Hand-over from the nursery visit.

The customer runs scouting and carrying robots in tree nurseries and assembles them in its own workshop. It needs a four-wheel mobile robot platform as a common base, 50 a year. Parts and shop work should stay under about €9,000 each.

**Load and ground**
- Payload is 80 kg. The flat deck must hold two 400 x 300 mm crates end to end. They drill the deck for their own racks.
- Cameras ride along, so ruts at full speed must not arrive as hard knocks.
- Top speed is 10 km/h. It must climb a 15 percent ramp fully laden and stay parked there with the power off. With a flat battery, one person must be able to push it.
- It must turn round within 5 m without tearing the turf.
- With one wheel on a 40 mm hose ramp, the other three stay on the ground.
- At least 90 mm of clearance is needed everywhere underneath.
- It will sometimes drive against a stake and keep pushing. That must not bend the frame.

**Size**
- At most 950 mm wide for the gates, and 1,250 mm long for the trailer.
- Deck no higher than 425 mm, for loading by hand.
- Aim for 75 kg, so that three people can lift it.

**Power and connections**
- 48 V, to suit their chargers, which have a three-pin 20 mm GX plug.
- Three hours at walking pace on mown grass.
- The payload cables end in M12 A-coded plugs: four pins for 24 V at 4 A, eight pins for CAN and the payload's own stop loop.
- The stop button must work without software.

It works outdoors in rain and dust, so IP44. Their fitters have hand tools and a bench press, and want to replace a damaged corner without cutting or welding.

The designer's answer:

## What ruts, ramps and stakes ask for

The parts add up to about 86 kg, so I size for 166 kg laden, or 407 N a wheel.

- **Ramp:** with a rolling coefficient of 0.04 on turf, 166 x 9.81 x (0.148 + 0.04) = 306 N. On 370 mm tyres that is 28 N m at each of two driven wheels.
- **Steering at rest:** 0.7 x 407 N x about 55 mm = 16 N m a wheel.
- **Hard bump:** about 1.3 kN a wheel, an estimate still to be tested.
- **Stake:** both drives at their 70 N m peak push with 2 x 70 / 0.185 = 757 N.

## Layout: spare the turf, spring the cameras

| Choice | Taken | Passed over |
|---|---|---|
| Turning | Steered front pair | Skid steering: 0.7 x 407 x 0.36 x 4 = 410 N m of scrub, or 53 N m a wheel on a 710 mm track. That is nearly twice what the ramp asks of each of two driven wheels, and it tears turf |
| Ground contact | Double wishbones with springs | A rocking front axle: cheaper and keeps four wheels down, but passes ruts to the cameras |
| Drive | A motor in the body for each rear wheel | Motor, brake and gearhead on the upright: 5.1 kg beside a 3.4 kg wheel. One motor with a differential: a slipping wheel takes the drive |
| Frame | Welded tube and laser-cut plate | A cast aluminium tub: lighter, but 50 a year must pay for its tooling |

The wheelbase is 720 mm and the track 710 mm. The body sits between the axles, with a pod on each side for controls and sockets.

## A narrow keel makes room for the arms

The body is 411 mm wide. At that width, only 19 mm would remain between its side and the arms' outer pivots at 225 mm. So below the deck's side rails the frame narrows at each axle to a keel tube, tied to a second one above it by 6 mm bulkheads; both are 50 x 25 mm. The inner pivots stand 58 mm from the middle and the arms are 176 mm long.

Upper and lower arms are equal and parallel, so one milled piece serves eight places. The cost is scrub: at full bump each wheel moves out by 176 x (cos 3.5° - cos 18.5°) = 9 mm.

The shocks act on the upper arms, clear of the half-shafts. They move 0.38 mm for each millimetre at the wheel, so 70 N/mm gives 70 x 0.38² = 10 N/mm there. This rises to 14 N/mm as the spring stiffens to 100 N/mm under load. From its unladen height the wheel moves 14 mm down and 45 mm up. The payload takes about 16 mm, and a buffer takes the last 15 mm.

Each wheel runs on two 6004 bearings, centred 323 and 361 mm from the robot's middle. The wheel's own middle, at 355 mm, lies between them.

## Driving the rear wheels

A 600 W motor gives 1.9 N m. Through 20:1 at 90 percent that is 34 N m, against the 28 needed. At 3,000 rpm the wheel turns at 150 rpm.

The gearhead is rated at 50 N m, 90 peak and 150 in an emergency stop; the half-shaft at 100. The 4 N m brake holds 80 N m at the wheel, and the parked ramp needs 22. Hand releases, reached through the floor, free the wheels and spring back when let go. Latched, they would leave nothing to hold the laden robot on a hard ramp, where the tyres roll easily, against up to 166 x 9.81 x 0.148 = 241 N downhill. But nobody can hold both under the floor and push. Cables must bring them to one lever at the pusher's hand; its place, the pull it needs and the cables' way out of the body have to be worked out.

The half-shaft works between 2° and 25°, and its joints allow 35°. Both gearheads bolt to a 6 mm web along the keel, which takes their torque in its own plane.

## Steering both wheels from one rack

One rack costs less than a steering motor on each wheel. It travels 40 mm each way and turns the inner wheel 30° and the outer 22°. At full lock the effective levers are 45 and 104 mm, so the rack needs 16 / 0.045 + 16 / 0.104 = 510 N. The worm gearmotor's 8.8 N m on a 12.75 mm pitch radius gives 690 N, and the worm holds the setting without a brake.

The 125 mm tie rods slope nearly like the arms, so toe strays by only about half a degree from its setting over the travel.

## Materials and processes for fifty a year

| Pieces | Material | Process and what it asks |
|---|---|---|
| Rails, cross tubes, posts, beams | S235 box tube, 2 mm wall | Sawn square, welded; vent holes where both ends close |
| Bulkheads, towers, web, horns | S355 plate, 6 and 8 mm | Laser-cut; pivot holes reamed after welding |
| Floor, walls | S235, 2 and 2.5 mm | Laser, walls folded, all welded in |
| Deck, pods, tray, electronics plate | 5052 sheet | Laser; all but the plate folded |
| Bumpers, brackets | S355, S235 | Laser, folded, welded in pairs |
| Arms, carriers, uprights, rack housing | 6061-T6 | Milled from plate or bar |
| Knuckles | 7075-T6 | Milled, bored |
| Axles, rack | 42CrMo4 | Turned, ground; rack teeth hardened |
| Pinion | 16MnCr5 | Hobbed, case-hardened |
| Pivot pins; tie rods | Stainless 420; 303 | Turned; pins ground |

Wheels, shocks, motors, gearheads, half-shafts, ball joints, bearings and, apart from the controller board, the electrics are bought.

## Power, stop and cables

The 48 V, 18 Ah pack lies across the middle. An 80 A fuse and a contactor feed three amplifiers. The stop button has two channels: one opens the plus side of the contactor's coil and the brakes, the other their minus side and the amplifiers' safe torque off. The second also runs through the payload's eight-pin socket. All motors sit in the body, so no cable crosses a moving joint. Clips carry most of the longer leads along rails, cross tube and tray.

## Assembly and service

The frame is welded, reamed in line and coated. Then come the rack unit, gearheads and motors, arms and shocks, hubs, electrics, pods, bumpers, wheels and deck. Every corner hangs on pins and screws. Eight screws free the deck and four nuts the battery's strap; the battery then lifts out between the rails.

## Check

| Target | Verdict |
|---|---|
| 80 kg, two crates | Met: 375 mm clear between the screw heads for 300, and 954 mm of length for 800; all 80 kg on the middle bay dips it about 2.4 mm. The 3 mm sheet can be drilled once it is off; holes over the body must then be sealed |
| 10 km/h | Met: 10.5 |
| Laden ramp | Torque met, 34 against 28 N m; grip of the rear pair on wet grass to be tested |
| Parked, power off | Brake torque met, 80 against 22 N m; grip to be tested |
| Pushed with flat battery | Missed: the releases need their lever at the pusher's hand, and the effort is then to be tested. The worm can't be turned from the wheels, so the robot rolls on along its last setting. The worm's shaft needs an end that a ratchet can turn from outside, sealed against rain. At 50:1, full lock to straight takes 50 x 40 / (2π x 12.75) = 25 turns; room for the ratchet beside the tyre must still be checked |
| Turn within 5 m | Met: 720 / sin 22° + 146 mm to the tyre's outside = 2.1 m radius |
| Turf unharmed | To be tested |
| 40 mm ramp under one wheel | Met: about 10 mm at each wheel, against 14 mm of droop |
| 90 mm clearance | Met: 109 mm under the kingpins |
| Ruts; stake | Ruts to be tested. Stake not shown: at full speed the laden robot also brings 166 x 2.9² / 2 = 700 J. How bumper, brackets and frame take that blow, and the push at the bumper's ends, must be worked out before a test |
| Width, length, deck height | Length and height met: 1,125 and 385 mm, screw heads included. Width met with the wheels straight, as in a gate: 863 mm. At full lock the tyres reach about 965 mm, over the limit. Whether every gate can be passed with the wheels straight must be asked; if not, the track or the lock must shrink. Straight, the payload spreads them to 863 + 2 x 176 x (cos 13.1° - cos 18.5°) = 872 mm |
| 75 kg | Missed: about 86 kg. The steel frame that serves the price weighs about 22 kg with floor and pods. It must lose 11 kg. Aluminium, at a higher price, would have to halve the frame's weight and still withstand the stake, which must be checked; or can the customer send four people, at 86 / 4 = 21.5 kg each? |
| 48 V, charger, payload plugs | Met; payload supply 5 A |
| Three hours | To be tested: 864 Wh at an estimated 160 W gives about five; a payload on its full 24 x 4 = 96 W leaves 864 / 256 = 3.4, before losses, so its real draw must be asked |
| IP44 | To be tested: behind the pods' 11.5 mm slots only foam stops a 1 mm wire; if it is pierced, a mesh must be added |
| Stop without software | Met by the circuit; stopping to be tested |
| Corner replaced without welding | Met for arms, hubs and shocks, with hand tools, and the bench press for bearings and bushes |
| 50 a year, €9,000 | Not costed, which must be done before release. Served by the welded frame, one arm shape, two drives and one rack |

Weak spots that stay open:
- At full lock and full bump the front tyre clears the deck by only about 4 mm, so tyres are limited to 370 x 150 mm inflated. Mud and play can use that up: the deck's front arches must be cut wider.
- The rack's bellows have thin 0.6 mm walls so that they can fold far enough. If they wear through in a trial, they need a shield.
- The body screens the aerial toward the left. Its range there must be measured; if short, it has to move.

## Not yet fit for pushing and lifting by hand

The model that follows has no lever for the releases and no way to set the steering by hand, and it still has the full weight. The first two hold up its release, as do the deck's front arches, the sums for the stake and the costing; the weight waits for the customer's answer.

design.py (build123d, millimetres) builds the pieces and their assembly, and ends with product, the parts list, where each made piece names the folder of its shop programs. Its other words: bodies: what moves as one, the first standing still; joins: how the copies of a body hold; joints: a tree, each at 0 in the pose drawn; stops: copies that meet at the end of a range; loops: pins that close a linkage; couples: gears, screws, belts and cables; rolls: how it runs on the floor; springs: their two ends; cables: drawn only; order: each copy with the way it comes from, and how far; show: about six seconds of the product at work; along: threaded on before the wire is fixed; bends: pressed aside as the other moves; carries: the load of its use; yearly: how many are made in a year; spec: the ratings, loads, sizes and flows of such a product; drives: what moves each axis; tools: tool points with their payload. Part 1 of 4:

FILE: design.py
"""Four-wheel mobile robot platform: double wishbones all round, Ackermann steering at the front (-x), a motor for each rear wheel."""
import math

from build123d import *


# Wheels
AXLE_X, WHEEL_Y = 360, 355  # half the wheelbase, half the track
TYRE_R, TYRE_HALF, TREAD_DEPTH, TREAD_PITCHES, TREAD_SEGMENTS, TREAD_ROW = 185, 75, 6, 44, 11, 25
WHEEL_Z, TYRE_RIB = TYRE_R, (138, 2.5)  # a rib runs round each sidewall: its circle's radius, its own
RIM_R, RIM_HALF, BEAD_R, RIM_T = 86, 56, 76, 3  # 6 inch rim, bead seat 152
DISH_Y, BOSS_Y, BOSS_D = 31, 38, 62  # faces of the rim's disc, from the wheel's middle
VALVE_R, VALVE_ANGLE, FRONT_WHEEL_TURN = 52, -25, -160
CAP_D, CAP_H, CAP_WALL, CAP_EDGE = 67, 24, 2, 3
CAP_BORE, CAP_CORD, CAP_GROOVE = 62.3, 1.5, (64.65, 3, 5)  # a greased O-ring, squeezed 12 %, holds the cap; its groove: diameter, from, to
CAP_NOTCH = (10, 2)  # two, for a screwdriver to prise it off
WHEEL_PCD, SPIGOT_D = 42, 24  # four M8 under the cap

# Hubs
BEARING_6004, BEARING_BALL = (20, 42, 12), 6.35
SEAT_FIT = 0.01  # k5 on the shafts, M7 in the housings
BEARING_Y, SPACER_L, SPACER_D = 317, 26, 26  # inner face of the inner bearing
SPACER_BORE, SPACER_LEAD = 20.5, 1
OUTER_SPACER, SPACER_RIB = (41.9, 37), (26.6, 4)  # it stops the second bearing's outer ring, and its rib centres the inner spacer for the axle
SEAT_L = 2 * BEARING_6004[2] + SPACER_L
NOSE_Y, NOSE_D, NOSE_FROM, HUB_W, SHOULDER_BORE = BEARING_Y + SEAT_L + 6, 54, 327, 56, 36
RING_GROOVE, CLIP_GROOVE = (44.5, 1.85), (19, 1.3)  # DIN 472 42 and DIN 471 20
FLANGE_D, FLANGE_T = 56, 11
FLANGE_Z = WHEEL_Y + BOSS_Y - RIM_T - BEARING_Y  # the axle's flange, from the inner bearing
STUB_D, STUB_FROM, STUB_L = 18, 4, 30
KEY_6, KEY_5 = (6, 25, 3.5), (5, 20, 3)  # DIN 6885 A: width, length, depth in the shaft

# Suspension; u is measured along x from the axle, outward
ARM_L, ARM_DROOP, ARM_GAP, PIVOT_Y = 176, 18.5, 114, 58
ARM_RANGE = (-5, 15)  # about the unladen height: 14 of droop and 45 of bump, of which the payload takes 16
OUTER_Y = PIVOT_Y + ARM_L * math.cos(math.radians(ARM_DROOP))
UPPER_Z = WHEEL_Z + ARM_GAP / 2 + ARM_L * math.sin(math.radians(ARM_DROOP))
LOWER_Z = UPPER_Z - ARM_GAP
PLATE_T, BULKHEAD_U, BULKHEAD_HALF = 6, 68, 74
PLAY, WELD_PLAY, BUSH_FLANGE = 0.2, 0.4, 1  # on each side; more where welding sets the distance
ARM_BUSH, KING_BUSH = (10, 14, 15, 18, 1), (12, 14, 15, 20, 1)  # bore, seat, length, flange, its thickness
SHIM = (10, 16, 1)  # DIN 988, chosen from 0.5 to 1.5 thick to suit the welded distance of the bulkheads
PIN_BOSS, SET_SCREW_L = (20, 12), 6  # every pin is locked by M6 set screws in the piece that has no bush
ARM_T, EYE_D, EYE_IN, EYE_OUT, EYE_BOSS = 26, 32, BULKHEAD_U + SHIM[2] + BUSH_FLANGE + PLAY, 90, 5
LUG_W, LUG_R = 40, 14
SHOULDER_L = 80  # of the screws through the arms' outer ends
FORK_IN, FORK_OUT, FORK_FROM = LUG_W / 2 + BUSH_FLANGE + PLAY, SHOULDER_L / 2 - PLAY, 158.5
LEG_FROM, LEG_TO, LEG_W, BRIDGE, ARM_CORNER, EYE_BLEND = 24, 124, 17.5, (27, 41), 6.5, 12
RECESS_L, RECESS_W, RECESS_DEPTH = 96, 13, 11
PIN_D, PIN_CLIP, SHOCK_PIN_D, SHOCK_PIN_CLIP = 9.95, (8, 16, 1), 7.95, (6, 12, 0.7)  # E-clips DIN 6799: groove, outside, thickness
PIN_GRIP = 2 * (EYE_OUT + PLAY)
SHOCK_TOP, SHOCK_ON_ARM, SHOCK_EYE, SHOCK_EYE_W, SHOCK_SEAT = (84, 361), 133, 8, 22.2, 28
SHOCK_GAP, SLOT_END, TOWER_HOLE = 22.8, 148, 8.2  # the spring keeps the pin against the top of its holes
SHOCK_PIN_GRIP = SHOCK_GAP + 2 * PLATE_T + 2 * WELD_PLAY
SPRING_D, SPRING_WIRE, SPRING_TURNS = 35, 6.5, 7.5  # 95 long when free, 89 unladen, 83 laden, 72 at full bump
SPRING_CLOSE = (2.5, 7)  # turns and pitch of the close-wound end, which shuts at 610 N: 70 N/mm before, 100 after
SHOCK_STROKE, BUMP_STOP = 30, (20, 28, 0.2)  # the buffer on the rod takes the last 15 of the wheel's bump; squeezed 20 %, at 3.7 g laden, it is flush with its cup

# Steering
KING_Y, KING_L = 285, 120
KNUCKLE_TOP, KNUCKLE_BOTTOM, KNUCKLE_BACK, KNUCKLE_BORE = 34, 42, 18, 30
EAR_IN, EAR_OUT, EAR_END, WEB = KNUCKLE_BOTTOM + BUSH_FLANGE + PLAY, KING_L / 2 - PLAY, 14, (-2, 17)
KING_SCREW_Z, KING_SCREW_WELL = 25, (8, 12)
LEVER, LEVER_R, LEVER_T, LEVER_SCREW = (98, 36), 13, 8, (19, 26)  # the ball: behind and inboard of the kingpin, for locks of 30 and 22 degrees
BALL_DROP, BALL_STUD, BALL_STUD_L, SOCKET_L, BALL_OUT, BALL_COLLAR = 18, 8, 20, 36, 20, (32, 6)
RACK_D, RACK_HALF, RACK_TRAVEL, RACK_Z, RACK_GAPS, RACK_FLAT = 19.95, 112, 40, 245, 21, 99
RACK_BUSH, RACK_BORE = (20, 23, 15), 21  # only the plain end runs in a bush; the toothed end lies between pinion and slipper
AIR_GROOVE = (6, 19)  # behind the bush, so that the air passes from one bellows to the other: width, length
MODULE, TEETH, BACKLASH, FACE_W, TOOTH_LEAD = 1.5, 17, 0.1, 22, 2.5
PITCH_R, PITCH_LINE = MODULE * TEETH / 2, 6  # the teeth are 16 wide there
RACK_X, RACK_RISE = LEVER[0] - AXLE_X, PITCH_R + PITCH_LINE
PINION_OFF, PINION_Z = 33, RACK_Z - RACK_RISE  # left of the middle
NEEDLES, NEEDLE_SEAT = (10, 14, 12), 48  # BK1012
HOUSING_HALF, HOUSING_FOOT, HOUSING_BARREL, HOUSING_L = RACK_HALF - RACK_TRAVEL, 12, 53, NEEDLE_SEAT + NEEDLES[2]
HOUSING_LOW, HOUSING_STEP, HOUSING_HIGH, HOUSING_TOWER, HOUSING_CORNER = 24, 2, 35.5, 15, 9
HOUSING_BOSS, NEEDLE_BOSS_D, CHAMBER_D, HOUSING_PILOT = 18, 24, 30, (35, 4.5)
HOUSING_NECK, HOUSING_NECK_D = PINION_OFF + HOUSING_BOSS, 32  # the necks carry the bellows
HOUSING_SCREWS, WORM_SCREWS, HOUSING_THREAD = [(-60, 0), (-60, 29)], [(x, y) for x in (-27, 27) for y in (-18, 8)], 15
HOUSING_HOLES = HOUSING_SCREWS + [(PINION_OFF + x, y) for x, y in WORM_SCREWS]
SLIPPER_BORE, SLIPPER_D, SLIPPER_FROM, SLIPPER_TO, TOWER_TOP = 20, 19.95, 6, 21, 32  # heights count from the rack's axis
DISC_SPRING, SLIPPER_LIFT = (10.2, 20, 0.5), 0.15  # DIN 2093 C, 1.15 high when free; the adjuster is run in until it is flat, then backed off
ADJUSTER, ADJUSTER_THREAD = (22, 1.5, 10), 13  # thread, pitch, length
PINION_TAIL, PINION_KEY, PINION_SHOULDER = 58, -30, -2
INNER_BALL = (RACK_HALF + BALL_OUT, RACK_Z)
OUTER_BALL = (KING_Y - LEVER[1], WHEEL_Z + KNUCKLE_TOP - BALL_DROP)
TIE_L = math.dist(INNER_BALL, OUTER_BALL)
ROD_L, ROD_D, ROD_THREAD, ROD_RELIEF, TOMMY_D = 84, 13, 25, (7.7, 4), 5

# Drives
MOTOR_Y, MOTOR_Z, MOTOR_SIDE, MOTOR_PILOT, MOTOR_PCD, MOTOR_SHAFT = 42, 235, 80, (70, 3), 90, (19, 35)
MOTOR_L, BRAKE_L, ENCODER_L = 105, 38, 22
RELEASE_L, RELEASE_SWING, RELEASE_HOLE, RELEASE_REACH = 32, 60, 40, 20  # each brake's hand release is reached through a hole in the floor
GEAR_SIDE, GEAR_OUT, GEAR_NECK, GEAR_FLANGE_T, GEAR_SPIGOT, GEAR_BOLTS, RATIO = 70, 32, 60, 16, 74, 56, 20
GEAR_RELIEF = (18, 5)  # at the corners, for the bolts' heads and nuts
MOUNT_PLAY = 1  # all round in the holes of the welded frame: motors and rack housing are centred by their gearboxes' pilots
YOKE_D, YOKE_L, YOKE_NECK = 32, 47, 16
INNER_CROSS = (MOTOR_Y + GEAR_OUT + 1 + YOKE_L, MOTOR_Z)
OUTER_CROSS = (BEARING_Y - STUB_FROM - YOKE_L, WHEEL_Z)
UPRIGHT_BACK, UPRIGHT_STEP = 305, 299

# Frame
FRAME_Z, TUBE, TUBE_WIDE, TUBE_WALL, TUBE_R, VENT_D = 379, 25, 50, 2, 4, 5
RAIL_Y, FRAME_X, DECK_SCREW_X = 193, 458, (206, 435)
POST_W, POST_D, KEEL_Z = 60, 30, 166
END_HOLE_Y, END_HOLE_D = 103, 12  # in the outer face of each end tube
WALL_X, WALL_T, WALL_HALF, WALL_END = 226, 2.5, 160, 128
BODY_Y = RAIL_Y + TUBE / 2
CROSS_L, SPINE_L, POST_H = 2 * RAIL_Y - TUBE, FRAME_X - POST_D - WALL_X, FRAME_Z - TUBE - KEEL_Z
FLOOR_Z, FLOOR_T = 178, 2
FLOOR_TOP = FLOOR_Z + FLOOR_T
BEAM_L, BEAM_Z = 146, 232
HORN_X, HORN_L, HORN_H, HORN_T, HORN_SCREWS = 446, 94, 42, 8, (46, 80)

# Deck and bumpers; corners are (x, y, radius) in the flat
DECK_T, DECK_BEND_Y, WING_ANGLE, DECK_BEND_R = 3, 205, 30, 6
DECK_END = [(477, 150, 40), (491, 190, 20), (491, 222, 20), (434, 251, 40)]
REAR_ARCH = [(292, 262, 30), (260, 253, 30), (177, 253, 14), (158, 366, 12)]
FRONT_ARCH = [(318, 254, 30), (284, 238, 30), (162, 238, 14), (147, 366, 12)]
TRIM_DEPTH, TRIM_WALL, TRIM_NOSE = 7, 1.4, 2
BUMPER_X, BUMPER_Z, BUMPER_T = 561, 169, 5
BUMPER_CORNERS = [(168, 0, 40), (231, 5, 10), (231, 27, 10), (180, 24, 7), (180, 40, 7), (231, 48, 11), (231, 73, 11), (196, 73, 20), (176, 84, 20), (88, 84, 30), (47, 133, 12)]
BUMPER_WINDOWS = [[(19, 19, 2), (52, 19, 2), (73, 68, 2), (19, 68, 2)], [(119, 19, 2), (148, 19, 2), (148, 67, 2), (97, 67, 2)]]
BUMPER_BENDS = [(0, 95, 90, 20, BUMPER_T), *[(s * x, 40, 90 - s * 90, angle, BUMPER_T) for x, angle in ((161, 33), (86, 9)) for s in (1, -1)]]
BRACKET_Z, BRACKET_H, BRACKET_T, BRACKET_STEP = 260, 48, 2.5, 21
BRACKET_HALF = BEAM_L / 2 + HORN_T + PLAY / 2 + BRACKET_T  # its legs lie close on the horns, and spring over them

# Side pods; places are (x, height above the floor)
POD_Y, POD_X, POD_T, POD_H, POD_FLANGE_X = 300, 128, 2, 138, 175
POD_SCREW_X, POD_SCREW_H = 160, (22, 141)
CONTROL_HOLE, MAIN_SWITCH, START_BUTTON, STOP_BUTTON = 22.3, (-85, 45), (-14, 47), (-13, 103)
FAN_AT, FAN_SIDE, FAN_T, FAN_PITCH, FAN_FLANGE, FAN_BORE, FAN_HOLE = (73, 49), 80, 25, 71.5, 4, 76.4, 4.3
GRILLE_RINGS, GRILLE_SPOKES, GRILLE_WEB = ((13.5, 25), (29, 40.5)), 8, 4
CHARGE_SOCKET, PAYLOAD_SOCKET, HOST_SOCKET = (-106, 75), (-45, 75), (-5, 75)  # low enough for their plugs to pass under the deck's wing
INLET_AT, GX_HOLE, M12_HOLE, AERIAL_HOLE = (73, 54), 20.2, 16.2, 10.2
AERIAL, AERIAL_D, AERIAL_H, AERIAL_STUD = (-25, 30), 24, 42, 14  # low on the panel, so that the deck's wing doesn't screen it
FILTER_SIDE, FILTER_T = 88, 6
GUARD_T, GUARD_RINGS, GUARD_RIB, GUARD_PEG = 3.5, (30, 22, 14, 6), 1.5, 4.38  # a guard on the fan's intake holds the filter off the rotor
WING_SEAL, FLOOR_SEAL, SEAL_SQUEEZE = 12, 6, 0.3  # square strips of sponge close the pods above and below

# Electrics; units are (x, y, length along x, width, height)
BATTERY, BATTERY_PLAY, TRAY_T, TRAY_H, TRAY_L = (100, 300, 145), 1, 1.5, 80, 354  # tray and battery lift out between the side rails
STRAP_W, STRAP_T, PAD, PAD_Y, PAD_SQUEEZE = 44, 2, (40, 40, 5), 124, 1.4
BATTERY_Z, BATTERY_PLUG = FLOOR_TOP + TRAY_T, (37, 110)
TRAY_X, STRAP_H = BATTERY[0] / 2 + BATTERY_PLAY + TRAY_T, BATTERY[2] + PAD[2] - PAD_SQUEEZE
TRAY_STUDS = [(x, y) for x in (-12, 12) for y in (-167, 167)]
CLIP_BASE, CLIP_PITCH, CLIP_CROSS_X, CLIP_TRAY_Z = 1, 5.5, 195, (219.5, 244)  # each cable clip takes three cables side by side
RAIL_CLIPS, CROSS_CLIPS, TRAY_CLIPS = [(-10, 1), (114, 1), (-20, -1), (60, -1)], (-60, 60), (-120, 10, 140)  # (x, side), y, y
DRIVE_AMPS = [(118, y, 120, 80, 38) for y in (-136, 136)]
CONTACTOR, FUSE_BLOCK, BUSBAR = (80, 240, 70, 44, 58), (-76, 228, 84, 24, 26), (-76, 256, 84, 16, 20)
CONVERTER_SIZE = (96, 58, 32)
CONTROL_CONVERTER, SHUNT = (-72, -212, *CONVERTER_SIZE), (50, -212, 140, 56, 40)
FLOOR_UNITS = [*DRIVE_AMPS, CONTACTOR, FUSE_BLOCK, BUSBAR, CONTROL_CONVERTER, SHUNT]
PLATE_X, PLATE_SIZE, BUFFER_H, UNIT_FOOT, UNIT_EAR = -109, (100, 352, 2), 15, 3, 6
PLATE_Z = FLOOR_TOP + BUFFER_H
PLATE_TOP = PLATE_Z + PLATE_SIZE[2]
BUFFERS = [(PLATE_X + x, y) for x in (-42, 42) for y in (-167, 8, 167)]
RECEIVER, STEERING_AMP, PAYLOAD_CONVERTER = (PLATE_X, -20, 70, 30, 18), (PLATE_X, 52, 96, 60, 30), (PLATE_X, 124, *CONVERTER_SIZE)
PLATE_UNITS = [RECEIVER, STEERING_AMP, PAYLOAD_CONVERTER]
LEFT_AMP, RIGHT_AMP = DRIVE_AMPS
TERMINAL_H, TERMINAL_D, STRIP_W, STRIP_PITCH = 6, 8, 16, 5
TERMINALS = {
    LEFT_AMP: {"plus": (10, -29), "minus": (20, -37), "motor": (25.5, 29), "encoder": (-40, 29), "can in": (42, 29), "shunt plus": (-10, -29), "shunt minus": (-20, -29)},
    RIGHT_AMP: {"plus": (-24, 29), "minus": (-34, 29), "motor": (25.5, -29), "encoder": (-40, -29), "can in": (-43, 29), "can out": (42, -29)},
    STEERING_AMP: {"plus": (18, 20), "minus": (8, 28), "motor": (-28, 20), "encoder": (-14, 24), "can in": (-28, -20), "can out": (10, -20)},
    PAYLOAD_CONVERTER: {"plus": (28, -20), "minus": (28, 20), "minus on": (18, 20), "out": (0, 20)},
    CONTROL_CONVERTER: {"plus": (-9, -20), "plus on": (10, -20), "minus": (22, -20), "out": (-28, 20)},
    SHUNT: {"plus": (50, -20), "minus": (40, -20)},
    CONTACTOR: {"in": (-14, 0), "left": (14, 0), "right": (14, -12), "steering": (-4, -14), "coil": (-16, -16)},
    FUSE_BLOCK: {"battery": (8, 0), "80 A": (24, 0), "10 A": (-20, 0)},
    BUSBAR: {"battery": (-25, 0), "spare": (-15, 0), "converter": (-5, 0), "steering": (5, 0), "left": (15, 0), "right": (25, 0)},
    RECEIVER: {"board": (-13, 0), "aerial": (8, 0)},
}
BOARD_Y, BOARD_SIZE, STANDOFF_H = -100, (90, 112, 1.6), 10
BOARD_HOLES = [(x, y) for x in (-40, 40) for y in (-51, 51)]
BOARD_Z = PLATE_Z + STANDOFF_H
BOARD_PLUGS = {"supply": (-30, 28), "can": (-30, 8), "receiver": (-30, -12), "fan": (-30, -32), "host": (14, 47), "contactor": (33, 34), "right brake": (33, 20),
               "left brake": (33, 6), "stop A": (33, -12), "stop B": (33, -25), "start": (33, -38)}

# Fasteners
PITCH = {3: 0.5, 4: 0.7, 5: 0.8, 6: 1, 8: 1.25, 10: 1.5}
CLEAR = {3: 3.4, 4: 4.5, 5: 5.5, 6: 6.6, 8: 9}
CLINCH = (6.4, 8.7, 2)  # M5: shank, body, height
RIVET_HOLE, RIVET_HEAD, LEAD_IN = 9, 11.4, 0.5
EDGE_BREAK = 0.3  # brushed onto the panels' bare edges before they are coated

UP, DOWN = (Align.CENTER, Align.CENTER, Align.MIN), (Align.CENTER, Align.CENTER, Align.MAX)


def outline(corners):
    """A face from corners (x, y) or (x, y, radius)."""
    points, stops = [Vector(c[0], c[1]) for c in corners], []
    for k, corner in enumerate(corners):
        here = points[k]
        if len(corner) == 2:
            stops.append((here,))
            continue
        back, on = (points[k - 1] - here).normalized(), (points[(k + 1) % len(points)] - here).normalized()
        half = math.acos(back.dot(on)) / 2
        leg, bulge = corner[2] / math.tan(half), corner[2] / math.sin(half) - corner[2]
        stops.append((here + back * leg, here + (back + on).normalized() * bulge, here + on * leg))
    edges = []
    for stop, following in zip(stops, stops[1:] + stops[:1]):
        if len(stop) == 3:
            edges.append(Edge.make_three_point_arc(*stop))
        if (following[0] - stop[-1]).length > 1e-6:
            edges.append(Edge.make_line(stop[-1], following[0]))
    face = Face(Wire(edges))
    return face if face.normal_at().Z > 0 else -face


def across_x(corners):
    """The corners, then their mirror images on the -x side."""
    return [*corners, *[(-c[0], *c[1:]) for c in reversed(corners)]]


def across_y(corners):
    return [*corners, *[(c[0], -c[1], *c[2:]) for c in reversed(corners)]]


def turned(profile):
    """A solid of revolution about Z from corners (radius, z)."""
    with BuildPart() as part:
        with BuildSketch(Plane.XZ):
            add(outline(profile))
        revolve(axis=Axis.Z)
    return part.part


def bore(diameter, start, end):
    """The room of a through hole along Z, with a lead-in at both mouths."""
    r = diameter / 2
    return turned([(0, start), (r + LEAD_IN, start), (r, start + LEAD_IN), (r, end - LEAD_IN), (r + LEAD_IN, end), (0, end)])


def tapped(size, depth):
    """The room of a blind thread going down from z = 0, with the tap drill's run-on and point."""
    core, floor = (size - PITCH[size]) / 2, depth + 3 * PITCH[size]
    return turned([(0, 0), (size / 2, 0), (size / 2, -depth), (core, -depth), (core, -floor), (0, -floor - 0.6 * core)])


def at(x, y, z, way=(0, 0, 1), x_dir=None):
    """A place whose Z points that way."""
    return Plane((x, y, z), x_dir=x_dir or ((0, 1, 0) if way[0] else (1, 0, 0)), z_dir=way).location


def k_factor(radius, thickness):
    return 0.38 if radius <= thickness else 0.43


def allowance(angle, radius, thickness):
    return math.radians(abs(angle)) * (radius + k_factor(radius, thickness) * thickness)


def folded(flat, thickness, bends):
    """A flat solid after its bends (x, y, heading of the flange, angle, inner radius), the outermost first."""
    flat = flat.solid()
    for x, y, heading, angle, radius in bends:
        way, zone = Vector(1, 0, 0).rotate(Axis.Z, heading), allowance(angle, radius, thickness)
        start = Vector(x, y) - way * zone / 2
        hinge = Axis(start + Vector(0, 0, thickness + radius if angle > 0 else -radius), way.cross(Vector(0, 0, math.copysign(1, angle))))
        root = flat.split(Plane(start, z_dir=way), Keep.BOTTOM)
        flange = flat.split(Plane(start + way * zone, z_dir=way), Keep.TOP)
        roots = [s for s in ShapeList(root if isinstance(root, list) else [root]).solids()]
        flanges = [s.translate(-way * zone) for s in ShapeList(flange if isinstance(flange, list) else [flange]).solids()]
        ends = [[f for s in side for f in s.faces() if all(abs((Vector(v) - start).dot(way)) < 1e-4 for v in f.vertices())] for side in (roots, flanges)]
        knees = []
        for face in ends[0]:
            mate = min(ends[1], key=lambda f: (f.center() - face.center()).length)
            if (mate.center() - face.center()).length < 1e-4 and abs(mate.area - face.area) < 1e-4:
                knees.append(Solid.revolve(face, abs(angle), hinge))
            else:
                knees.append(Solid.make_loft([face.outer_wire(), mate.rotate(hinge, abs(angle)).outer_wire()], ruled=True))
        flat = roots[0].fuse(*roots[1:], *knees, *[s.rotate(hinge, abs(angle)) for s in flanges], glue=True).solid()
    return flat


def windows(face):
    return [wire for wire in face.inner_wires() if len(wire.edges()) > 1]


def rim_and_windows(face):
    return [face.outer_wire(), *windows(face)]


def sheet(flat, thickness, bends=(), bare=None):
    """A piece of sheet: its flat, with the underside on z = 0, folded; bare picks the edges that a hand meets, which are broken on both faces."""
    with BuildPart() as blank:
        extrude(flat, amount=thickness, dir=(0, 0, 1))
        if bare:
            chamfer([edge for face in blank.faces().filter_by(Plane.XY) for wire in bare(face) for edge in wire.edges()], EDGE_BREAK)
    return Part([folded(blank.part, thickness, bends)]) if bends else blank.part


def shock_length(turn):
    """Between the shock's eyes, with the upper arm turned up by so many degrees."""
    return math.dist(SHOCK_TOP, on_arm(SHOCK_ON_ARM, turn))


def on_arm(distance, turn=0):
    angle = math.radians(ARM_DROOP - turn)
    return PIVOT_Y + distance * math.cos(angle), UPPER_Z - distance * math.sin(angle)


def ears(unit):
    """The two screw holes of an electrical unit."""
    return [(unit[0] + s * (unit[2] / 2 - UNIT_EAR), unit[1]) for s in (-1, 1)]


# Deck, bumpers and pods

DECK_BENDS = [(0, s * (DECK_BEND_Y - 0.5), s * 90, -WING_ANGLE, DECK_BEND_R) for s in (1, -1)]
DECK_SCREWS = [(e * x, s * RAIL_Y) for s in (-1, 1) for x in DECK_SCREW_X for e in (-1, 1)]


def deck_flat():
    front = [(-x, y, r) for x, y, r in reversed(DECK_END + FRONT_ARCH)]
    with BuildSketch() as flat:
        add(outline(across_y(DECK_END + REAR_ARCH + front)))
        with Locations(*DECK_SCREWS):
            Circle(CLEAR[6] / 2, mode=Mode.SUBTRACT)
    return flat.sketch


def make_deck():
    return sheet(deck_flat(), DECK_T, DECK_BENDS)


def edge_trim(flat, thickness, bends):
    """U-section edge trim, pushed on all round a sheet."""
    face = flat.face()
    rim = face.outer_wire()
    first = rim.edges().filter_by(GeomType.LINE).sort_by(SortBy.LENGTH)[-1]
    start, along = first.position_at(0.5), first.tangent_at(0.5)
    inward = Vector(0, 0, 1).cross(along)
    inward = inward if face.is_inside(start + inward) else -inward
    half = thickness / 2
    with BuildPart() as trim:
        with BuildSketch(Plane(start + Vector(0, 0, half), x_dir=inward, z_dir=along)):
            add(outline(across_y([(0, half), (TRIM_DEPTH, half), (TRIM_DEPTH, half + TRIM_WALL, 1), (-TRIM_NOSE, half + TRIM_WALL, 2.5)])))
        sweep(path=rim)
    return Part([folded(trim.part, thickness, bends)])


def make_deck_trim():
    return edge_trim(deck_flat(), DECK_T, DECK_BENDS)


def bumper_flat():
    with BuildSketch() as flat:
        add(outline(across_x(BUMPER_CORNERS)))
        for window in BUMPER_WINDOWS:
            add(outline(window), mode=Mode.SUBTRACT)
            add(outline([(-x, y, r) for x, y, r in window]), mode=Mode.SUBTRACT)
    return flat.sketch


def make_bumper():
    return sheet(bumper_flat(), BUMPER_T, BUMPER_BENDS, bare=windows)  # the trim covers its rim


def make_bumper_trim():
    return edge_trim(bumper_flat(), BUMPER_T, BUMPER_BENDS)


BRACKET_FLAT = BRACKET_HALF - 2 * BRACKET_T  # where the bends begin
BRACKET_BENDS = [(60, s * (BRACKET_FLAT + allowance(90, BRACKET_T, BRACKET_T) / 2), s * 90, -90, BRACKET_T) for s in (1, -1)]


def bumper_bracket_flat():
    length, post = BUMPER_X - BUMPER_T - HORN_X, FRAME_X - HORN_X + 1
    side = BRACKET_FLAT + allowance(90, BRACKET_T, BRACKET_T) - 2 * BRACKET_T  # plus the depth below the top
    with BuildSketch() as flat:
        add(outline(across_y([(post, POST_W / 2 + 1, 2), (0, POST_W / 2 + 1, 2), (0, BRACKET_FLAT - 2, 2), (BRACKET_STEP, BRACKET_FLAT - 2, 1.5), (BRACKET_STEP, side + BRACKET_H, 3),
                              (length, side + BRACKET_H), (length, side + 16), (length - 5, side + 16, 2), (length - 5, 66, 2), (length, 66)])))  # relieved for the trim
        with Locations(*[(x, s * (side + BRACKET_Z - BEAM_Z)) for x in HORN_SCREWS for s in (1, -1)]):
            Circle(CLEAR[8] / 2, mode=Mode.SUBTRACT)
    return flat.sketch


def make_bumper_bracket():
    return sheet(bumper_bracket_flat(), BRACKET_T, BRACKET_BENDS)


POD_BEND = allowance(90, POD_T, POD_T)
POD_FACE, POD_SIDE = POD_X - 2 * POD_T, POD_Y - BODY_Y - 4 * POD_T  # flats of the panel and of an end
POD_BENDS = [(s * x, 50, 90 - s * 90, angle, POD_T) for x, angle in ((POD_FACE + POD_SIDE + 1.5 * POD_BEND, 90), (POD_FACE + POD_BEND / 2, -90)) for s in (1, -1)]


def pod_flat(grille_at, holes):
    flange = POD_FACE + POD_SIDE + 2 * POD_BEND - POD_X - POD_T  # plus x
    high = POD_H + POD_SIDE * math.tan(math.radians(WING_ANGLE))  # the ends rise with the deck's wing
    with BuildSketch() as grille:
        for inner, outer in reversed(GRILLE_RINGS):
            Circle(outer)
            Circle(inner, mode=Mode.SUBTRACT)
        with PolarLocations(FAN_SIDE / 4 + 4, GRILLE_SPOKES, start_angle=180 / GRILLE_SPOKES):
            Rectangle(FAN_SIDE / 2, GRILLE_WEB, mode=Mode.SUBTRACT)
        fillet(grille.vertices(), 1.5)
    with BuildSketch() as flat:
        add(outline(across_x([(flange + POD_FLANGE_X, 0, 4), (flange + POD_FLANGE_X, high, 4), (POD_FACE + POD_BEND + POD_SIDE - 1, high), (POD_FACE + POD_BEND + 1, POD_H)])))
        with Locations(*[(s * (flange + POD_SCREW_X), h) for h in POD_SCREW_H for s in (1, -1)]):
            Circle(CLEAR[5] / 2, mode=Mode.SUBTRACT)
        with Locations(grille_at):
            add(grille.sketch, mode=Mode.SUBTRACT)
        for place, diameter in holes:
            with Locations(place):
                Circle(diameter / 2, mode=Mode.SUBTRACT)
    return flat.sketch


FAN_SCREWS = [(FAN_AT[0] + x * FAN_PITCH / 2, FAN_AT[1] + y * FAN_PITCH / 2) for x in (-1, 1) for y in (-1, 1)]


def switch_pod_flat():
    return pod_flat(FAN_AT, [(p, CONTROL_HOLE) for p in (MAIN_SWITCH, START_BUTTON, STOP_BUTTON)] + [(p, CLEAR[4]) for p in FAN_SCREWS])


def make_switch_pod():
    return sheet(switch_pod_flat(), POD_T, POD_BENDS, bare=rim_and_windows)


def socket_pod_flat():  # air inlet, sockets and aerial
    return pod_flat(INLET_AT, [(CHARGE_SOCKET, GX_HOLE), (PAYLOAD_SOCKET, M12_HOLE), (HOST_SOCKET, M12_HOLE), (AERIAL, AERIAL_HOLE)])


def make_socket_pod():
    return sheet(socket_pod_flat(), POD_T, POD_BENDS, bare=rim_and_windows)


def air_filter_flat():
    with BuildSketch() as flat:
        RectangleRounded(FILTER_SIDE, FILTER_SIDE, 5)
    return flat.sketch


def make_air_filter():
    return sheet(air_filter_flat(), FILTER_T)


WING_SLOPE = math.radians(WING_ANGLE)
WING_ROOT = (DECK_BENDS[0][1] - allowance(WING_ANGLE, DECK_BEND_R, DECK_T) / 2 + DECK_BEND_R * math.sin(WING_SLOPE), FRAME_Z - DECK_BEND_R * (1 - math.cos(WING_SLOPE)))


def seal_strip(side, half, reach, corner):
    """A square strip on z = 0, laid round three sides of a pod; half, reach and corner are those of its outer edge."""
    with BuildPart() as strip:
        with BuildSketch():
            add(outline(across_x([(half, 0), (half, reach, corner)])))
            add(outline(across_x([(half - side, 0), (half - side, reach - side, 1)])), mode=Mode.SUBTRACT)
        extrude(amount=side)
    return strip.part


def make_wing_seal():  # under the wing, from its root; the pod's top edge presses a third into it
    reach = (POD_Y - POD_T / 2 - WING_ROOT[0]) * math.cos(WING_SLOPE) + (WING_ROOT[1] - FLOOR_Z - POD_H) * math.sin(WING_SLOPE)
    with BuildPart() as seal:
        with Locations((0, 0, -WING_SEAL)):
            add(seal_strip(WING_SEAL, POD_X + (WING_SEAL - POD_T) / 2, reach + WING_SEAL / 2, WING_SEAL))
        split(bisect_by=Plane((0, 0, 0), z_dir=(0, math.cos(WING_SLOPE), math.sin(WING_SLOPE))))  # its ends are cut to the side rail
    return seal.part


def make_floor_seal():  # on the floor's tongue, from the wall's inside; it overhangs, and the pod presses it back
    over = SEAL_SQUEEZE * FLOOR_SEAL
    return seal_strip(FLOOR_SEAL, POD_X - POD_T + over, POD_Y - POD_T + over - BODY_Y + WALL_T, POD_T + over)


# Welded frame; tubes lie along X about their middle

def box_tube(width, height, length, vent=True):
    with BuildPart() as tube:
        with BuildSketch(Plane.YZ):
            RectangleRounded(width, height, TUBE_R)
            RectangleRounded(width - 2 * TUBE_WALL, height - 2 * TUBE_WALL, TUBE_R - TUBE_WALL, mode=Mode.SUBTRACT)
        extrude(amount=length / 2, both=True)
        if vent:  # lets the air out while both ends are welded shut
            Cylinder(VENT_D / 2, height, align=DOWN, mode=Mode.SUBTRACT)
    return tube.part


def make_side_rail():
    with BuildPart() as rail:
        add(box_tube(TUBE, TUBE, 2 * FRAME_X, vent=False))
        with Locations(*[(e * x, 0, TUBE / 2) for x in DECK_SCREW_X for e in (-1, 1)]):
            CounterSinkHole(RIVET_HOLE / 2, RIVET_HEAD / 2, TUBE / 2, 90)
    return rail.part


def make_end_tube():
    with BuildPart() as tube:
        add(box_tube(TUBE, TUBE, CROSS_L))
        with Locations(*[at(s * END_HOLE_Y, TUBE / 2, 0, (0, 1, 0)) for s in (-1, 1)]):
            Hole(END_HOLE_D / 2, TUBE / 2)
    return tube.part


def make_cross_tube():
    return box_tube(TUBE_WIDE, TUBE, CROSS_L)


def make_spine():
    return box_tube(TUBE_WIDE, TUBE, SPINE_L)


def make_post():
    return box_tube(POST_W, POST_D, POST_H, vent=False)


def make_beam():
    return box_tube(TUBE, TUBE, BEAM_L)


def horn_flat():
    with BuildSketch() as flat:
        add(outline(across_y([(0, HORN_H / 2, 4), (HORN_L, HORN_H / 2, 10)])))
    return flat.sketch


def make_horn():
    with BuildPart() as horn:
        extrude(horn_flat(), amount=HORN_T)
        with Locations(*[(x, 0, HORN_T) for x in HORN_SCREWS]):
            Hole(8 / 2)
    return horn.part


BULKHEAD_PIVOTS = [(s * PIVOT_Y, z - KEEL_Z) for z in (UPPER_Z, LOWER_Z) for s in (-1, 1)]


def bulkhead_flat(gearheads=False):
    keel, axis, r = TUBE_WIDE / 2 + PLAY / 2, MOTOR_Z - KEEL_Z, GEAR_NECK / 2 + 2 * MOUNT_PLAY
    notch = [(BULKHEAD_HALF, axis - r, 6), (MOTOR_Y - r, axis - r, r), (MOTOR_Y - r, axis + r, r), (BULKHEAD_HALF, axis + r, 6)]  # a gearhead's neck slides in from the side
    with BuildSketch() as flat:
        add(outline(across_x([(keel, TUBE, 3), (keel, 0), (BULKHEAD_HALF, 0, 16), *(notch if gearheads else []), (BULKHEAD_HALF, UPPER_Z - KEEL_Z + 10, 16), (POST_W / 2, POST_H)])))
        add(outline(across_x([*([(44, 124, 8)] if gearheads else [(52, 42, 12), (52, 112, 12)]), (18, 160, 12)])), mode=Mode.SUBTRACT)
    return flat.sketch


def make_bulkhead(gearheads=False):
    with BuildPart() as plate:
        extrude(bulkhead_flat(gearheads), amount=PLATE_T)
        with Locations(*BULKHEAD_PIVOTS):
            Cylinder(ARM_BUSH[0] / 2, PLATE_T, align=UP, mode=Mode.SUBTRACT)
    return plate.part


def make_gearhead_bulkhead():
    return make_bulkhead(gearheads=True)


def torque_web_flat():  # about the gearheads' outputs; it takes their torque in its own plane, to the keel and both bulkheads
    half, keel, edge = BULKHEAD_U - PLATE_T, KEEL_Z + TUBE - MOTOR_Z, GEAR_SIDE / 2 + 4
    with BuildSketch() as flat:
        add(outline([(-half, keel), (half, keel), (half, keel + 17), (edge, edge, 8), (-edge, edge, 12), (-half, edge + 12)]))
        RectangleRounded(GEAR_BOLTS - 14, GEAR_BOLTS - 14, 12, mode=Mode.SUBTRACT)
        with GridLocations(GEAR_BOLTS, GEAR_BOLTS, 2, 2):
            Circle(6 / 2 + MOUNT_PLAY, mode=Mode.SUBTRACT)
    return flat.sketch


def make_torque_web():
    return sheet(torque_web_flat(), PLATE_T)


def make_pin_boss():  # along Z from its bulkhead, the set screw toward +Y
    with BuildPart() as boss:
        Cylinder(PIN_BOSS[0] / 2, PIN_BOSS[1], align=UP)
        Hole(ARM_BUSH[0] / 2)
        with Locations(at(0, 0, PIN_BOSS[1] / 2, (0, 1, 0))):
            Cylinder(6 / 2, PIN_BOSS[0], align=UP, mode=Mode.SUBTRACT)
    return boss.part


def shock_tower_flat():  # its origin is the height of the shocks' eyes
    spine, under = TUBE_WIDE / 2 + PLAY / 2, FRAME_Z - TUBE - SHOCK_TOP[1]
    with BuildSketch() as flat:
        add(outline(across_x([(spine, under, 3), (spine, 13), (SHOCK_TOP[0] + 10, 11, 10), (SHOCK_TOP[0] + 10, -9, 10), (spine + 10, -27, 20)])))
    return flat.sketch


def make_shock_tower():
    with BuildPart() as tower:
        extrude(shock_tower_flat(), amount=PLATE_T)
        with GridLocations(2 * SHOCK_TOP[0], 0, 2, 1):
            Cylinder(TOWER_HOLE / 2, PLATE_T, align=UP, mode=Mode.SUBTRACT)
    return tower.part


WALL_BEND, WALL_SETBACK = allowance(45, WALL_T, WALL_T), 2 * WALL_T * math.tan(math.radians(22.5))
WALL_CUT = BODY_Y - WALL_HALF  # the corners are cut off for the steered tyres
WALL_FACE, WALL_SLANT = WALL_HALF - WALL_SETBACK, WALL_CUT * math.sqrt(2) - 2 * WALL_SETBACK
WALL_BENDS = [(s * x, 50, 90 - s * 90, 45, WALL_T) for x in (WALL_FACE + WALL_SLANT + 1.5 * WALL_BEND, WALL_FACE + WALL_BEND / 2) for s in (1, -1)]
MOTOR_SCREWS = [(y * MOTOR_PCD / math.sqrt(8), z * MOTOR_PCD / math.sqrt(8)) for y in (-1, 1) for z in (-1, 1)]


def wall_flat(holes):
    side = WALL_FACE + WALL_SLANT + 2 * WALL_BEND + WALL_X - WALL_CUT - WALL_SETBACK  # less x
    tab = TUBE_WIDE / 2 + 5  # closes the keel
    with BuildSketch() as flat:
        add(outline(across_x([(tab, KEEL_Z - FLOOR_Z - 2, 10), (3 * tab, 0, 40), (side - WALL_END, 0), (side - WALL_END, FRAME_Z - TUBE - FLOOR_Z)])))
        with Locations(*[(s * (side - POD_SCREW_X), h) for h in POD_SCREW_H for s in (1, -1)]):
            Circle(CLINCH[0] / 2, mode=Mode.SUBTRACT)
        for (y, z), diameter in holes:
            with Locations((y, z - FLOOR_Z)):
                Circle(diameter / 2, mode=Mode.SUBTRACT)
    return flat.sketch


def front_wall_flat():
    return wall_flat([((-PINION_OFF, PINION_Z), HOUSING_PILOT[0] + 2 * MOUNT_PLAY)] + [((-x, PINION_Z + y), CLEAR[6]) for x, y in HOUSING_HOLES])


def make_front_wall():
    return sheet(front_wall_flat(), WALL_T, WALL_BENDS, bare=rim_and_windows)


def rear_wall_flat():
    screws = [(s * MOTOR_Y + y, MOTOR_Z + z) for s in (-1, 1) for y, z in MOTOR_SCREWS]
    return wall_flat([((s * MOTOR_Y, MOTOR_Z), GEAR_SPIGOT + 2 * MOUNT_PLAY) for s in (-1, 1)] + [(place, 6 + 2 * MOUNT_PLAY) for place in screws])


def make_rear_wall():
    return sheet(rear_wall_flat(), WALL_T, WALL_BENDS, bare=rim_and_windows)


UNIT_STUDS = [ear for unit in FLOOR_UNITS for ear in ears(unit)]
RELEASE_X = WALL_X - WALL_T - MOTOR_L - BRAKE_L / 2
RELEASE_HOLES = [(RELEASE_X + RELEASE_REACH, s * MOTOR_Y) for s in (-1, 1)]


def floor_flat():
    inset = WALL_T + PLAY / 2
    slant, pod = inset * math.tan(math.radians(22.5)), POD_T + PLAY
    with BuildSketch() as flat:
        add(outline(across_y(across_x([(WALL_X - inset, WALL_HALF - slant, WALL_T), (WALL_X - WALL_CUT - slant, BODY_Y - inset, WALL_T), (POD_X - pod, BODY_Y - inset, 2), (POD_X - pod, POD_Y - pod, 3)]))))
        for places, diameter in ((TRAY_STUDS, 5), (UNIT_STUDS, 4), (BUFFERS, CLEAR[4]), (RELEASE_HOLES, RELEASE_HOLE)):
            with Locations(*places):
                Circle(diameter / 2, mode=Mode.SUBTRACT)
    return flat.sketch


def make_floor():
    return sheet(floor_flat(), FLOOR_T, bare=rim_and_windows)


# Suspension

LEG_ANGLE = math.degrees(math.atan2(EYE_OUT - EYE_BOSS - FORK_OUT, LEG_TO - LEG_FROM))
LEG_MIDDLE = ((EYE_OUT - EYE_BOSS + FORK_OUT) / 2, (LEG_FROM + LEG_TO) / 2)


def wishbone_plan():
    """The arm from above: it hinges about X and reaches along Y."""
    leg_in = lambda s: FORK_OUT - LEG_W + (LEG_TO - s) * math.tan(math.radians(LEG_ANGLE))
    tip, nose, r = ARM_L + ARM_T / 2, EYE_D / 2, ARM_CORNER
    with BuildSketch() as plan:
        add(outline(across_x([(EYE_IN, BRIDGE[0], r), (EYE_IN, -nose), (EYE_OUT, -nose), (EYE_OUT, nose), (EYE_OUT - EYE_BOSS, LEG_FROM), (FORK_OUT, LEG_TO, 20),
                              (FORK_OUT, tip), (FORK_IN, tip), (FORK_IN, FORK_FROM, r)])))
        add(outline(across_x([(leg_in(BRIDGE[1]), BRIDGE[1], 9), (leg_in(LEG_TO), LEG_TO, r), (SHOCK_GAP / 2, LEG_TO, 2), (SHOCK_GAP / 2, SLOT_END, r)])), mode=Mode.SUBTRACT)
    return plan.sketch


def wishbone_side():
    """The arm from the front: a round inner eye that blends into the legs."""
    with BuildSketch() as side:
        Circle(EYE_D / 2)
        with Locations((ARM_L / 2, 0)):
            SlotCenterToCenter(ARM_L, ARM_T)
        fillet(side.vertices().filter_by(lambda v: 0 < v.X < EYE_D / 2 and abs(v.Y) > 1), EYE_BLEND)
    return side.sketch


def make_wishbone():
    with BuildPart() as arm:
        extrude(wishbone_plan(), amount=EYE_D, both=True)
        with BuildSketch(Plane.YZ):
            add(wishbone_side())
        extrude(amount=EYE_OUT + 1, both=True, mode=Mode.INTERSECT)
        for s in (-1, 1):
            with BuildSketch(Plane.YZ.offset(s * (EYE_OUT - EYE_BOSS))):  # leaves a round boss
                Rectangle(2 * EYE_D, 2 * EYE_D)
                Circle(EYE_D / 2, mode=Mode.SUBTRACT)
            extrude(amount=s * 2 * EYE_BOSS, mode=Mode.SUBTRACT)
            normal = Vector(s, 0, 0).rotate(Axis.Z, s * LEG_ANGLE)
            with BuildSketch(Plane((s * LEG_MIDDLE[0], LEG_MIDDLE[1], 0), x_dir=normal.cross(Vector(0, 0, 1)), z_dir=normal)):
                SlotOverall(RECESS_L, RECESS_W)
            extrude(amount=-RECESS_DEPTH, mode=Mode.SUBTRACT)
            with Locations(at(0, 0, 0, (s, 0, 0))):
                add(bore(ARM_BUSH[1], EYE_IN, EYE_OUT), mode=Mode.SUBTRACT)
            with Locations(at(0, ARM_L, 0, (s, 0, 0))):
                add(bore(ARM_BUSH[1], FORK_IN, FORK_OUT), mode=Mode.SUBTRACT)
        with Locations(at(0, SHOCK_ON_ARM, 0, (1, 0, 0))):
            add(bore(SHOCK_EYE, -FORK_OUT, FORK_OUT), mode=Mode.SUBTRACT)
    return arm.part


def clip_end(diameter, clip, grip):
    """The end of a pin, with the groove for its E-clip."""
    r, groove, end = diameter / 2, clip[2] + 0.05, grip + clip[2] + 3
    return [(r, grip), (clip[0] / 2, grip), (clip[0] / 2, grip + groove), (r, grip + groove), (r, end - LEAD_IN), (r - LEAD_IN, end), (0, end)]


PIN_THREAD = 14


def make_pivot_pin():
    with BuildPart() as pin:
        add(turned([(0, 0), (PIN_D / 2 - LEAD_IN, 0), (PIN_D / 2, LEAD_IN), *clip_end(PIN_D, PIN_CLIP, PIN_GRIP)]))
        add(tapped(6, PIN_THREAD), rotation=(180, 0, 0), mode=Mode.SUBTRACT)
    return pin.part


SHOCK_PIN_HEAD = (12, 3)


def make_shock_pin():
    r, h = SHOCK_PIN_HEAD[0] / 2, SHOCK_PIN_HEAD[1]
    return turned([(0, -h), (r, -h), (r, 0), (SHOCK_PIN_D / 2, 0), *clip_end(SHOCK_PIN_D, SHOCK_PIN_CLIP, SHOCK_PIN_GRIP)])


def with_lugs(corners):
    """A side view with the two round lugs that the arms hinge on; its origin is the kingpin, at the axle's height."""
    y = OUTER_Y - KING_Y
    with BuildSketch() as side:
        add(outline(across_y(corners)))
        with Locations((y, ARM_GAP / 2), (y, -ARM_GAP / 2)):
            Circle(LUG_R)
        fillet(side.vertices().filter_by(lambda v: abs(math.hypot(v.X - y, abs(v.Y) - ARM_GAP / 2) - LUG_R) < 1e-4 and abs(abs(v.Y) - ARM_GAP / 2) > 1e-4), 7)
    return side.sketch


def lug_bores():
    """The room of both pivot screws, and of the set screws that lock them from above and below."""
    y = OUTER_Y - KING_Y
    return [room for s in (-1, 1) for room in (at(0, y, s * ARM_GAP / 2, (1, 0, 0)) * bore(ARM_BUSH[0], -LUG_W / 2, LUG_W / 2), at(0, y, s * ARM_GAP / 2, (0, 0, s)) * Solid.make_cylinder(6 / 2, LUG_R + 1))]


def carrier_side():
    y = OUTER_Y - KING_Y
    return with_lugs([(y + WEB[0], EAR_OUT), (EAR_END, EAR_OUT, 3), (EAR_END, EAR_IN, 2), (y + WEB[1], EAR_IN, 9)])


def make_carrier():
    with BuildPart() as carrier:
        with BuildSketch(Plane.YZ):
            add(carrier_side())
        extrude(amount=LUG_W / 2, both=True)
        add(lug_bores(), mode=Mode.SUBTRACT)
        add(bore(KING_BUSH[1], -EAR_OUT, EAR_OUT), mode=Mode.SUBTRACT)
    return carrier.part


HUB_SEAT = BEARING_6004[1] - SEAT_FIT


def bearing_seat(back, through):
    """The room for two wheel bearings and their circlip, along Y."""
    seat, mouth, r = BEARING_Y - KING_Y, NOSE_Y - KING_Y, HUB_SEAT / 2
    ring, groove = seat + SEAT_L, RING_GROOVE[0] / 2
    return at(0, 0, 0, (0, 1, 0)) * turned([(0, back), (through / 2, back), (through / 2, seat - 5), *([(SHOULDER_BORE / 2, seat - 5)] if through < SHOULDER_BORE else []), (SHOULDER_BORE / 2, seat), (r, seat), (r, ring),
                                            (groove, ring), (groove, ring + RING_GROOVE[1]), (r, ring + RING_GROOVE[1]), (r, mouth - LEAD_IN), (r + LEAD_IN, mouth), (0, mouth)])


def nose():
    return at(0, NOSE_FROM - KING_Y, 0, (0, 1, 0)) * Solid.make_cylinder(NOSE_D / 2, NOSE_Y - NOSE_FROM)


LEVER_SCREWS, LEVER_THREAD = [(s * LEVER_SCREW[0], LEVER_SCREW[1]) for s in (-1, 1)], 14


def knuckle_end():
    with BuildSketch() as end:
        add(outline(across_x([(HUB_W / 2, -KNUCKLE_BOTTOM, 12), (HUB_W / 2, KNUCKLE_TOP, 3)])))
    return end.sketch

def make_knuckle():
    with BuildPart() as knuckle:
        with BuildSketch(Plane.XZ.offset(KNUCKLE_BACK)):
            add(knuckle_end())
        extrude(amount=-(NOSE_FROM - KING_Y + KNUCKLE_BACK))
        add(nose())
        add(bearing_seat(-KNUCKLE_BACK, KNUCKLE_BORE), mode=Mode.SUBTRACT)
        add(bore(KING_BUSH[0], -KNUCKLE_BOTTOM, KNUCKLE_TOP), mode=Mode.SUBTRACT)
        with Locations(*[(x, y, KNUCKLE_TOP) for x, y in LEVER_SCREWS]):
            add(tapped(8, LEVER_THREAD), mode=Mode.SUBTRACT)
        with Locations(*[at(HUB_W / 2, 0, s * KING_SCREW_Z, (1, 0, 0)) for s in (-1, 1)]):
            CounterBoreHole(6 / 2, KING_SCREW_WELL[0] / 2, KING_SCREW_WELL[1], HUB_W / 2)
    return knuckle.part


def upright_side():
    y, back, front = OUTER_Y - KING_Y, UPRIGHT_BACK - KING_Y, NOSE_FROM - KING_Y
    return with_lugs([(front, 30), (back - 6, 50, 20), (y, ARM_GAP / 2 + 8), (y, ARM_GAP / 2 - 8), (back, 25, 9)])


def make_upright():
    with BuildPart() as upright:
        with BuildSketch(Plane.YZ):
            add(upright_side())
        extrude(amount=HUB_W / 2, both=True)
        with Locations(*[(s * (LUG_W + HUB_W) / 2, UPRIGHT_STEP - KING_Y, 0) for s in (-1, 1)]):  # thinned to fit the arms' forks
            Box(HUB_W, 2 * ARM_GAP, 2 * ARM_GAP, align=(Align.CENTER, Align.MAX, Align.CENTER), mode=Mode.SUBTRACT)
        add(nose())
        add(bearing_seat(UPRIGHT_BACK - KING_Y, SHOULDER_BORE), mode=Mode.SUBTRACT)
        add(lug_bores(), mode=Mode.SUBTRACT)
    return upright.part


def keyway(key, shaft, middle):
    """The room of a parallel key on the +Y side of a shaft along Z."""
    with BuildPart() as room:
        with BuildSketch(Plane((0, shaft / 2 - key[2], middle), x_dir=(0, 0, 1), z_dir=(0, 1, 0))):
            SlotOverall(key[1], key[0])
        extrude(amount=key[0])
    return room.part


STUB_KEY = -STUB_FROM - STUB_L / 2
WHEEL_BOLTS = [(WHEEL_PCD / 2 * math.cos(a * math.pi / 2), WHEEL_PCD / 2 * math.sin(a * math.pi / 2)) for a in range(4)]
SPIGOT_L = 4


def axle(driven):  # along Z from the inner bearing
    seat, tail, back = (BEARING_6004[0] + SEAT_FIT) / 2, -STUB_FROM - STUB_L, FLANGE_Z - FLANGE_T
    stub = [(0, tail), (STUB_D / 2 - 1, tail), (STUB_D / 2, tail + 1), (STUB_D / 2, -STUB_FROM)] if driven else [(0, -STUB_FROM)]
    with BuildPart() as shaft:
        add(turned([*stub, (seat - LEAD_IN, -STUB_FROM), (seat, LEAD_IN - STUB_FROM),
                    (seat, -CLIP_GROOVE[1]), (CLIP_GROOVE[0] / 2, -CLIP_GROOVE[1]), (CLIP_GROOVE[0] / 2, 0), (seat, 0), (seat, SEAT_L, 0.4), (SPACER_D / 2, SEAT_L),
                    (SPACER_D / 2, back, 3), (FLANGE_D / 2, back), (FLANGE_D / 2, FLANGE_Z - LEAD_IN), (FLANGE_D / 2 - LEAD_IN, FLANGE_Z),
                    (SPIGOT_D / 2, FLANGE_Z), (SPIGOT_D / 2, FLANGE_Z + SPIGOT_L - 1), (SPIGOT_D / 2 - 1, FLANGE_Z + SPIGOT_L), (0, FLANGE_Z + SPIGOT_L)]))
        with Locations(*[(x, y, back) for x, y in WHEEL_BOLTS]):
            Cylinder(8 / 2, FLANGE_T, align=UP, mode=Mode.SUBTRACT)
        if driven:
            add(keyway(KEY_6, STUB_D, STUB_KEY), mode=Mode.SUBTRACT)
    return shaft.part


def make_front_axle():
    return axle(driven=False)


def make_rear_axle():
    return axle(driven=True)


def make_bearing_spacer():
    r, outer, lead = SPACER_BORE / 2, SPACER_D / 2, SPACER_LEAD
    return turned([(r + lead, 0), (outer, 0), (outer, SPACER_L), (r + lead, SPACER_L), (r, SPACER_L - lead), (r, lead)])


def outer_spacer_half():
    """Its outside and its bore, from the middle to one end."""
    r, inner, end = OUTER_SPACER[0] / 2, OUTER_SPACER[1] / 2, SPACER_L / 2
    rib, side = SPACER_RIB[0] / 2, SPACER_RIB[1] / 2
    return [(r, end - LEAD_IN), (r - LEAD_IN, end)], [(inner, end), (inner, side, 0.4), (rib + SPACER_LEAD, side), (rib, side - SPACER_LEAD)]


def make_outer_spacer():  # about its middle
    outside, inside = outer_spacer_half()
    return turned(across_y(outside + inside))


def make_hub_cap():
    r, (groove, start, end) = CAP_BORE / 2, CAP_GROOVE
    with BuildPart() as cap:
        add(turned([(r + LEAD_IN, 0), (CAP_D / 2, 0), (CAP_D / 2, CAP_H, CAP_EDGE), (0, CAP_H), (0, CAP_H - CAP_WALL), (r, CAP_H - CAP_WALL, 0.4),
                    (r, end), (groove / 2, end), (groove / 2, start), (r, start), (r, LEAD_IN)]))
        Box(2 * CAP_D, *CAP_NOTCH, align=UP, mode=Mode.SUBTRACT)
    return cap.part


# Steering

def steering_arm_flat():  # about the kingpin
    with BuildSketch() as flat:
        add(outline([(-HUB_W / 2 - 4, -14, 8), (40, -14, 20), (LEVER[0] + 8, -LEVER[1] - 20, LEVER_R - 1), (LEVER[0] + 19, -LEVER[1] + 2, LEVER_R - 1), (HUB_W / 2, 39, 8), (-HUB_W / 2 - 4, 39, 8)]))
        with Locations(*LEVER_SCREWS):
            Circle(CLEAR[8] / 2, mode=Mode.SUBTRACT)
    return flat.sketch


def make_steering_arm():
    with BuildPart() as arm:
        extrude(steering_arm_flat(), amount=LEVER_T)
        Hole(KING_BUSH[0] / 2)
        with Locations((LEVER[0], -LEVER[1])):
            Hole(BALL_STUD / 2)
    return arm.part


def make_tie_rod():
    end, neck = ROD_L / 2, ROD_L / 2 - ROD_THREAD
    half = [(4, end), (5, end - 1), (5, neck), (ROD_RELIEF[0] / 2, neck), (ROD_RELIEF[0] / 2, neck - ROD_RELIEF[1]), (ROD_D / 2, neck - ROD_RELIEF[1])]
    with BuildPart() as rod:
        add(turned(across_y([(0, end), *half])))
        Cylinder(TOMMY_D / 2, ROD_D, rotation=(90, 0, 0), mode=Mode.SUBTRACT)  # to set the toe: the inner joint turns with the rod
    return rod.part


RACK_THREAD = 17


def make_rack():  # along Z, teeth toward +Y
    r, flank, gap = RACK_D / 2, math.tan(math.radians(20)), math.pi * MODULE / 4
    with BuildPart() as rack:
        add(turned(across_y([(0, RACK_HALF), (r - LEAD_IN, RACK_HALF), (r, RACK_HALF - LEAD_IN)])))
        with Locations((0, PITCH_LINE + MODULE, -PINION_OFF)):
            Box(RACK_D, r, RACK_FLAT, align=(Align.CENTER, Align.MIN, Align.CENTER), mode=Mode.SUBTRACT)
        with BuildSketch(Plane((0, 0, -PINION_OFF), x_dir=(0, 0, 1), z_dir=(-1, 0, 0))):
            with GridLocations(math.pi * MODULE, 0, RACK_GAPS, 1):
                add(outline(across_x([(gap - 1.25 * MODULE * flank, PITCH_LINE - 1.25 * MODULE), (gap + 1.25 * MODULE * flank, PITCH_LINE + 1.25 * MODULE)])))
        extrude(amount=r, both=True, mode=Mode.SUBTRACT)
        with Locations(at(0, 0, RACK_HALF), at(0, 0, -RACK_HALF, (0, 0, -1))):
            add(tapped(10, RACK_THREAD), mode=Mode.SUBTRACT)
    return rack.part


def gear_section():
    """Involute teeth, one of them on +X."""
    base, root, tip = PITCH_R * math.cos(math.radians(20)), PITCH_R - 1.25 * MODULE, PITCH_R + MODULE
    roll = lambda r: math.tan(math.acos(min(base / r, 1))) - math.acos(min(base / r, 1))
    half = lambda r: (math.pi * MODULE / 2 - BACKLASH) / (2 * PITCH_R) + roll(PITCH_R) - roll(r)
    polar = lambda r, a: (r * math.cos(a), r * math.sin(a))
    radii, step = [base + (tip - base) * (k / 4) ** 1.5 for k in range(5)], 2 * math.pi / TEETH
    with BuildSketch() as section:
        with BuildLine():
            for k in range(TEETH):
                a = k * step
                for s in (-1, 1):
                    Line(polar(root, a + s * half(root)), polar(base, a + s * half(base)))
                    Spline([polar(r, a + s * half(r)) for r in radii])
                ThreePointArc(polar(tip, a - half(tip)), polar(tip, a), polar(tip, a + half(tip)))
                ThreePointArc(polar(root, a + half(root)), polar(root, a + step / 2), polar(root, a + step - half(root)))
        make_face()
    return section.sketch


MESH_Z = -WALL_X - RACK_X  # the rack's axis, from the wall
PINION_COLLAR, PINION_TAIL_D, PINION_THREAD, PINION_END = 20, 14, 13, HOUSING_L - 1
PINION_SEATS = (PINION_TAIL_D - 2 * SEAT_FIT, NEEDLES[0] - SEAT_FIT)  # both slide in: the tail into the gearbox, the journal into the needles
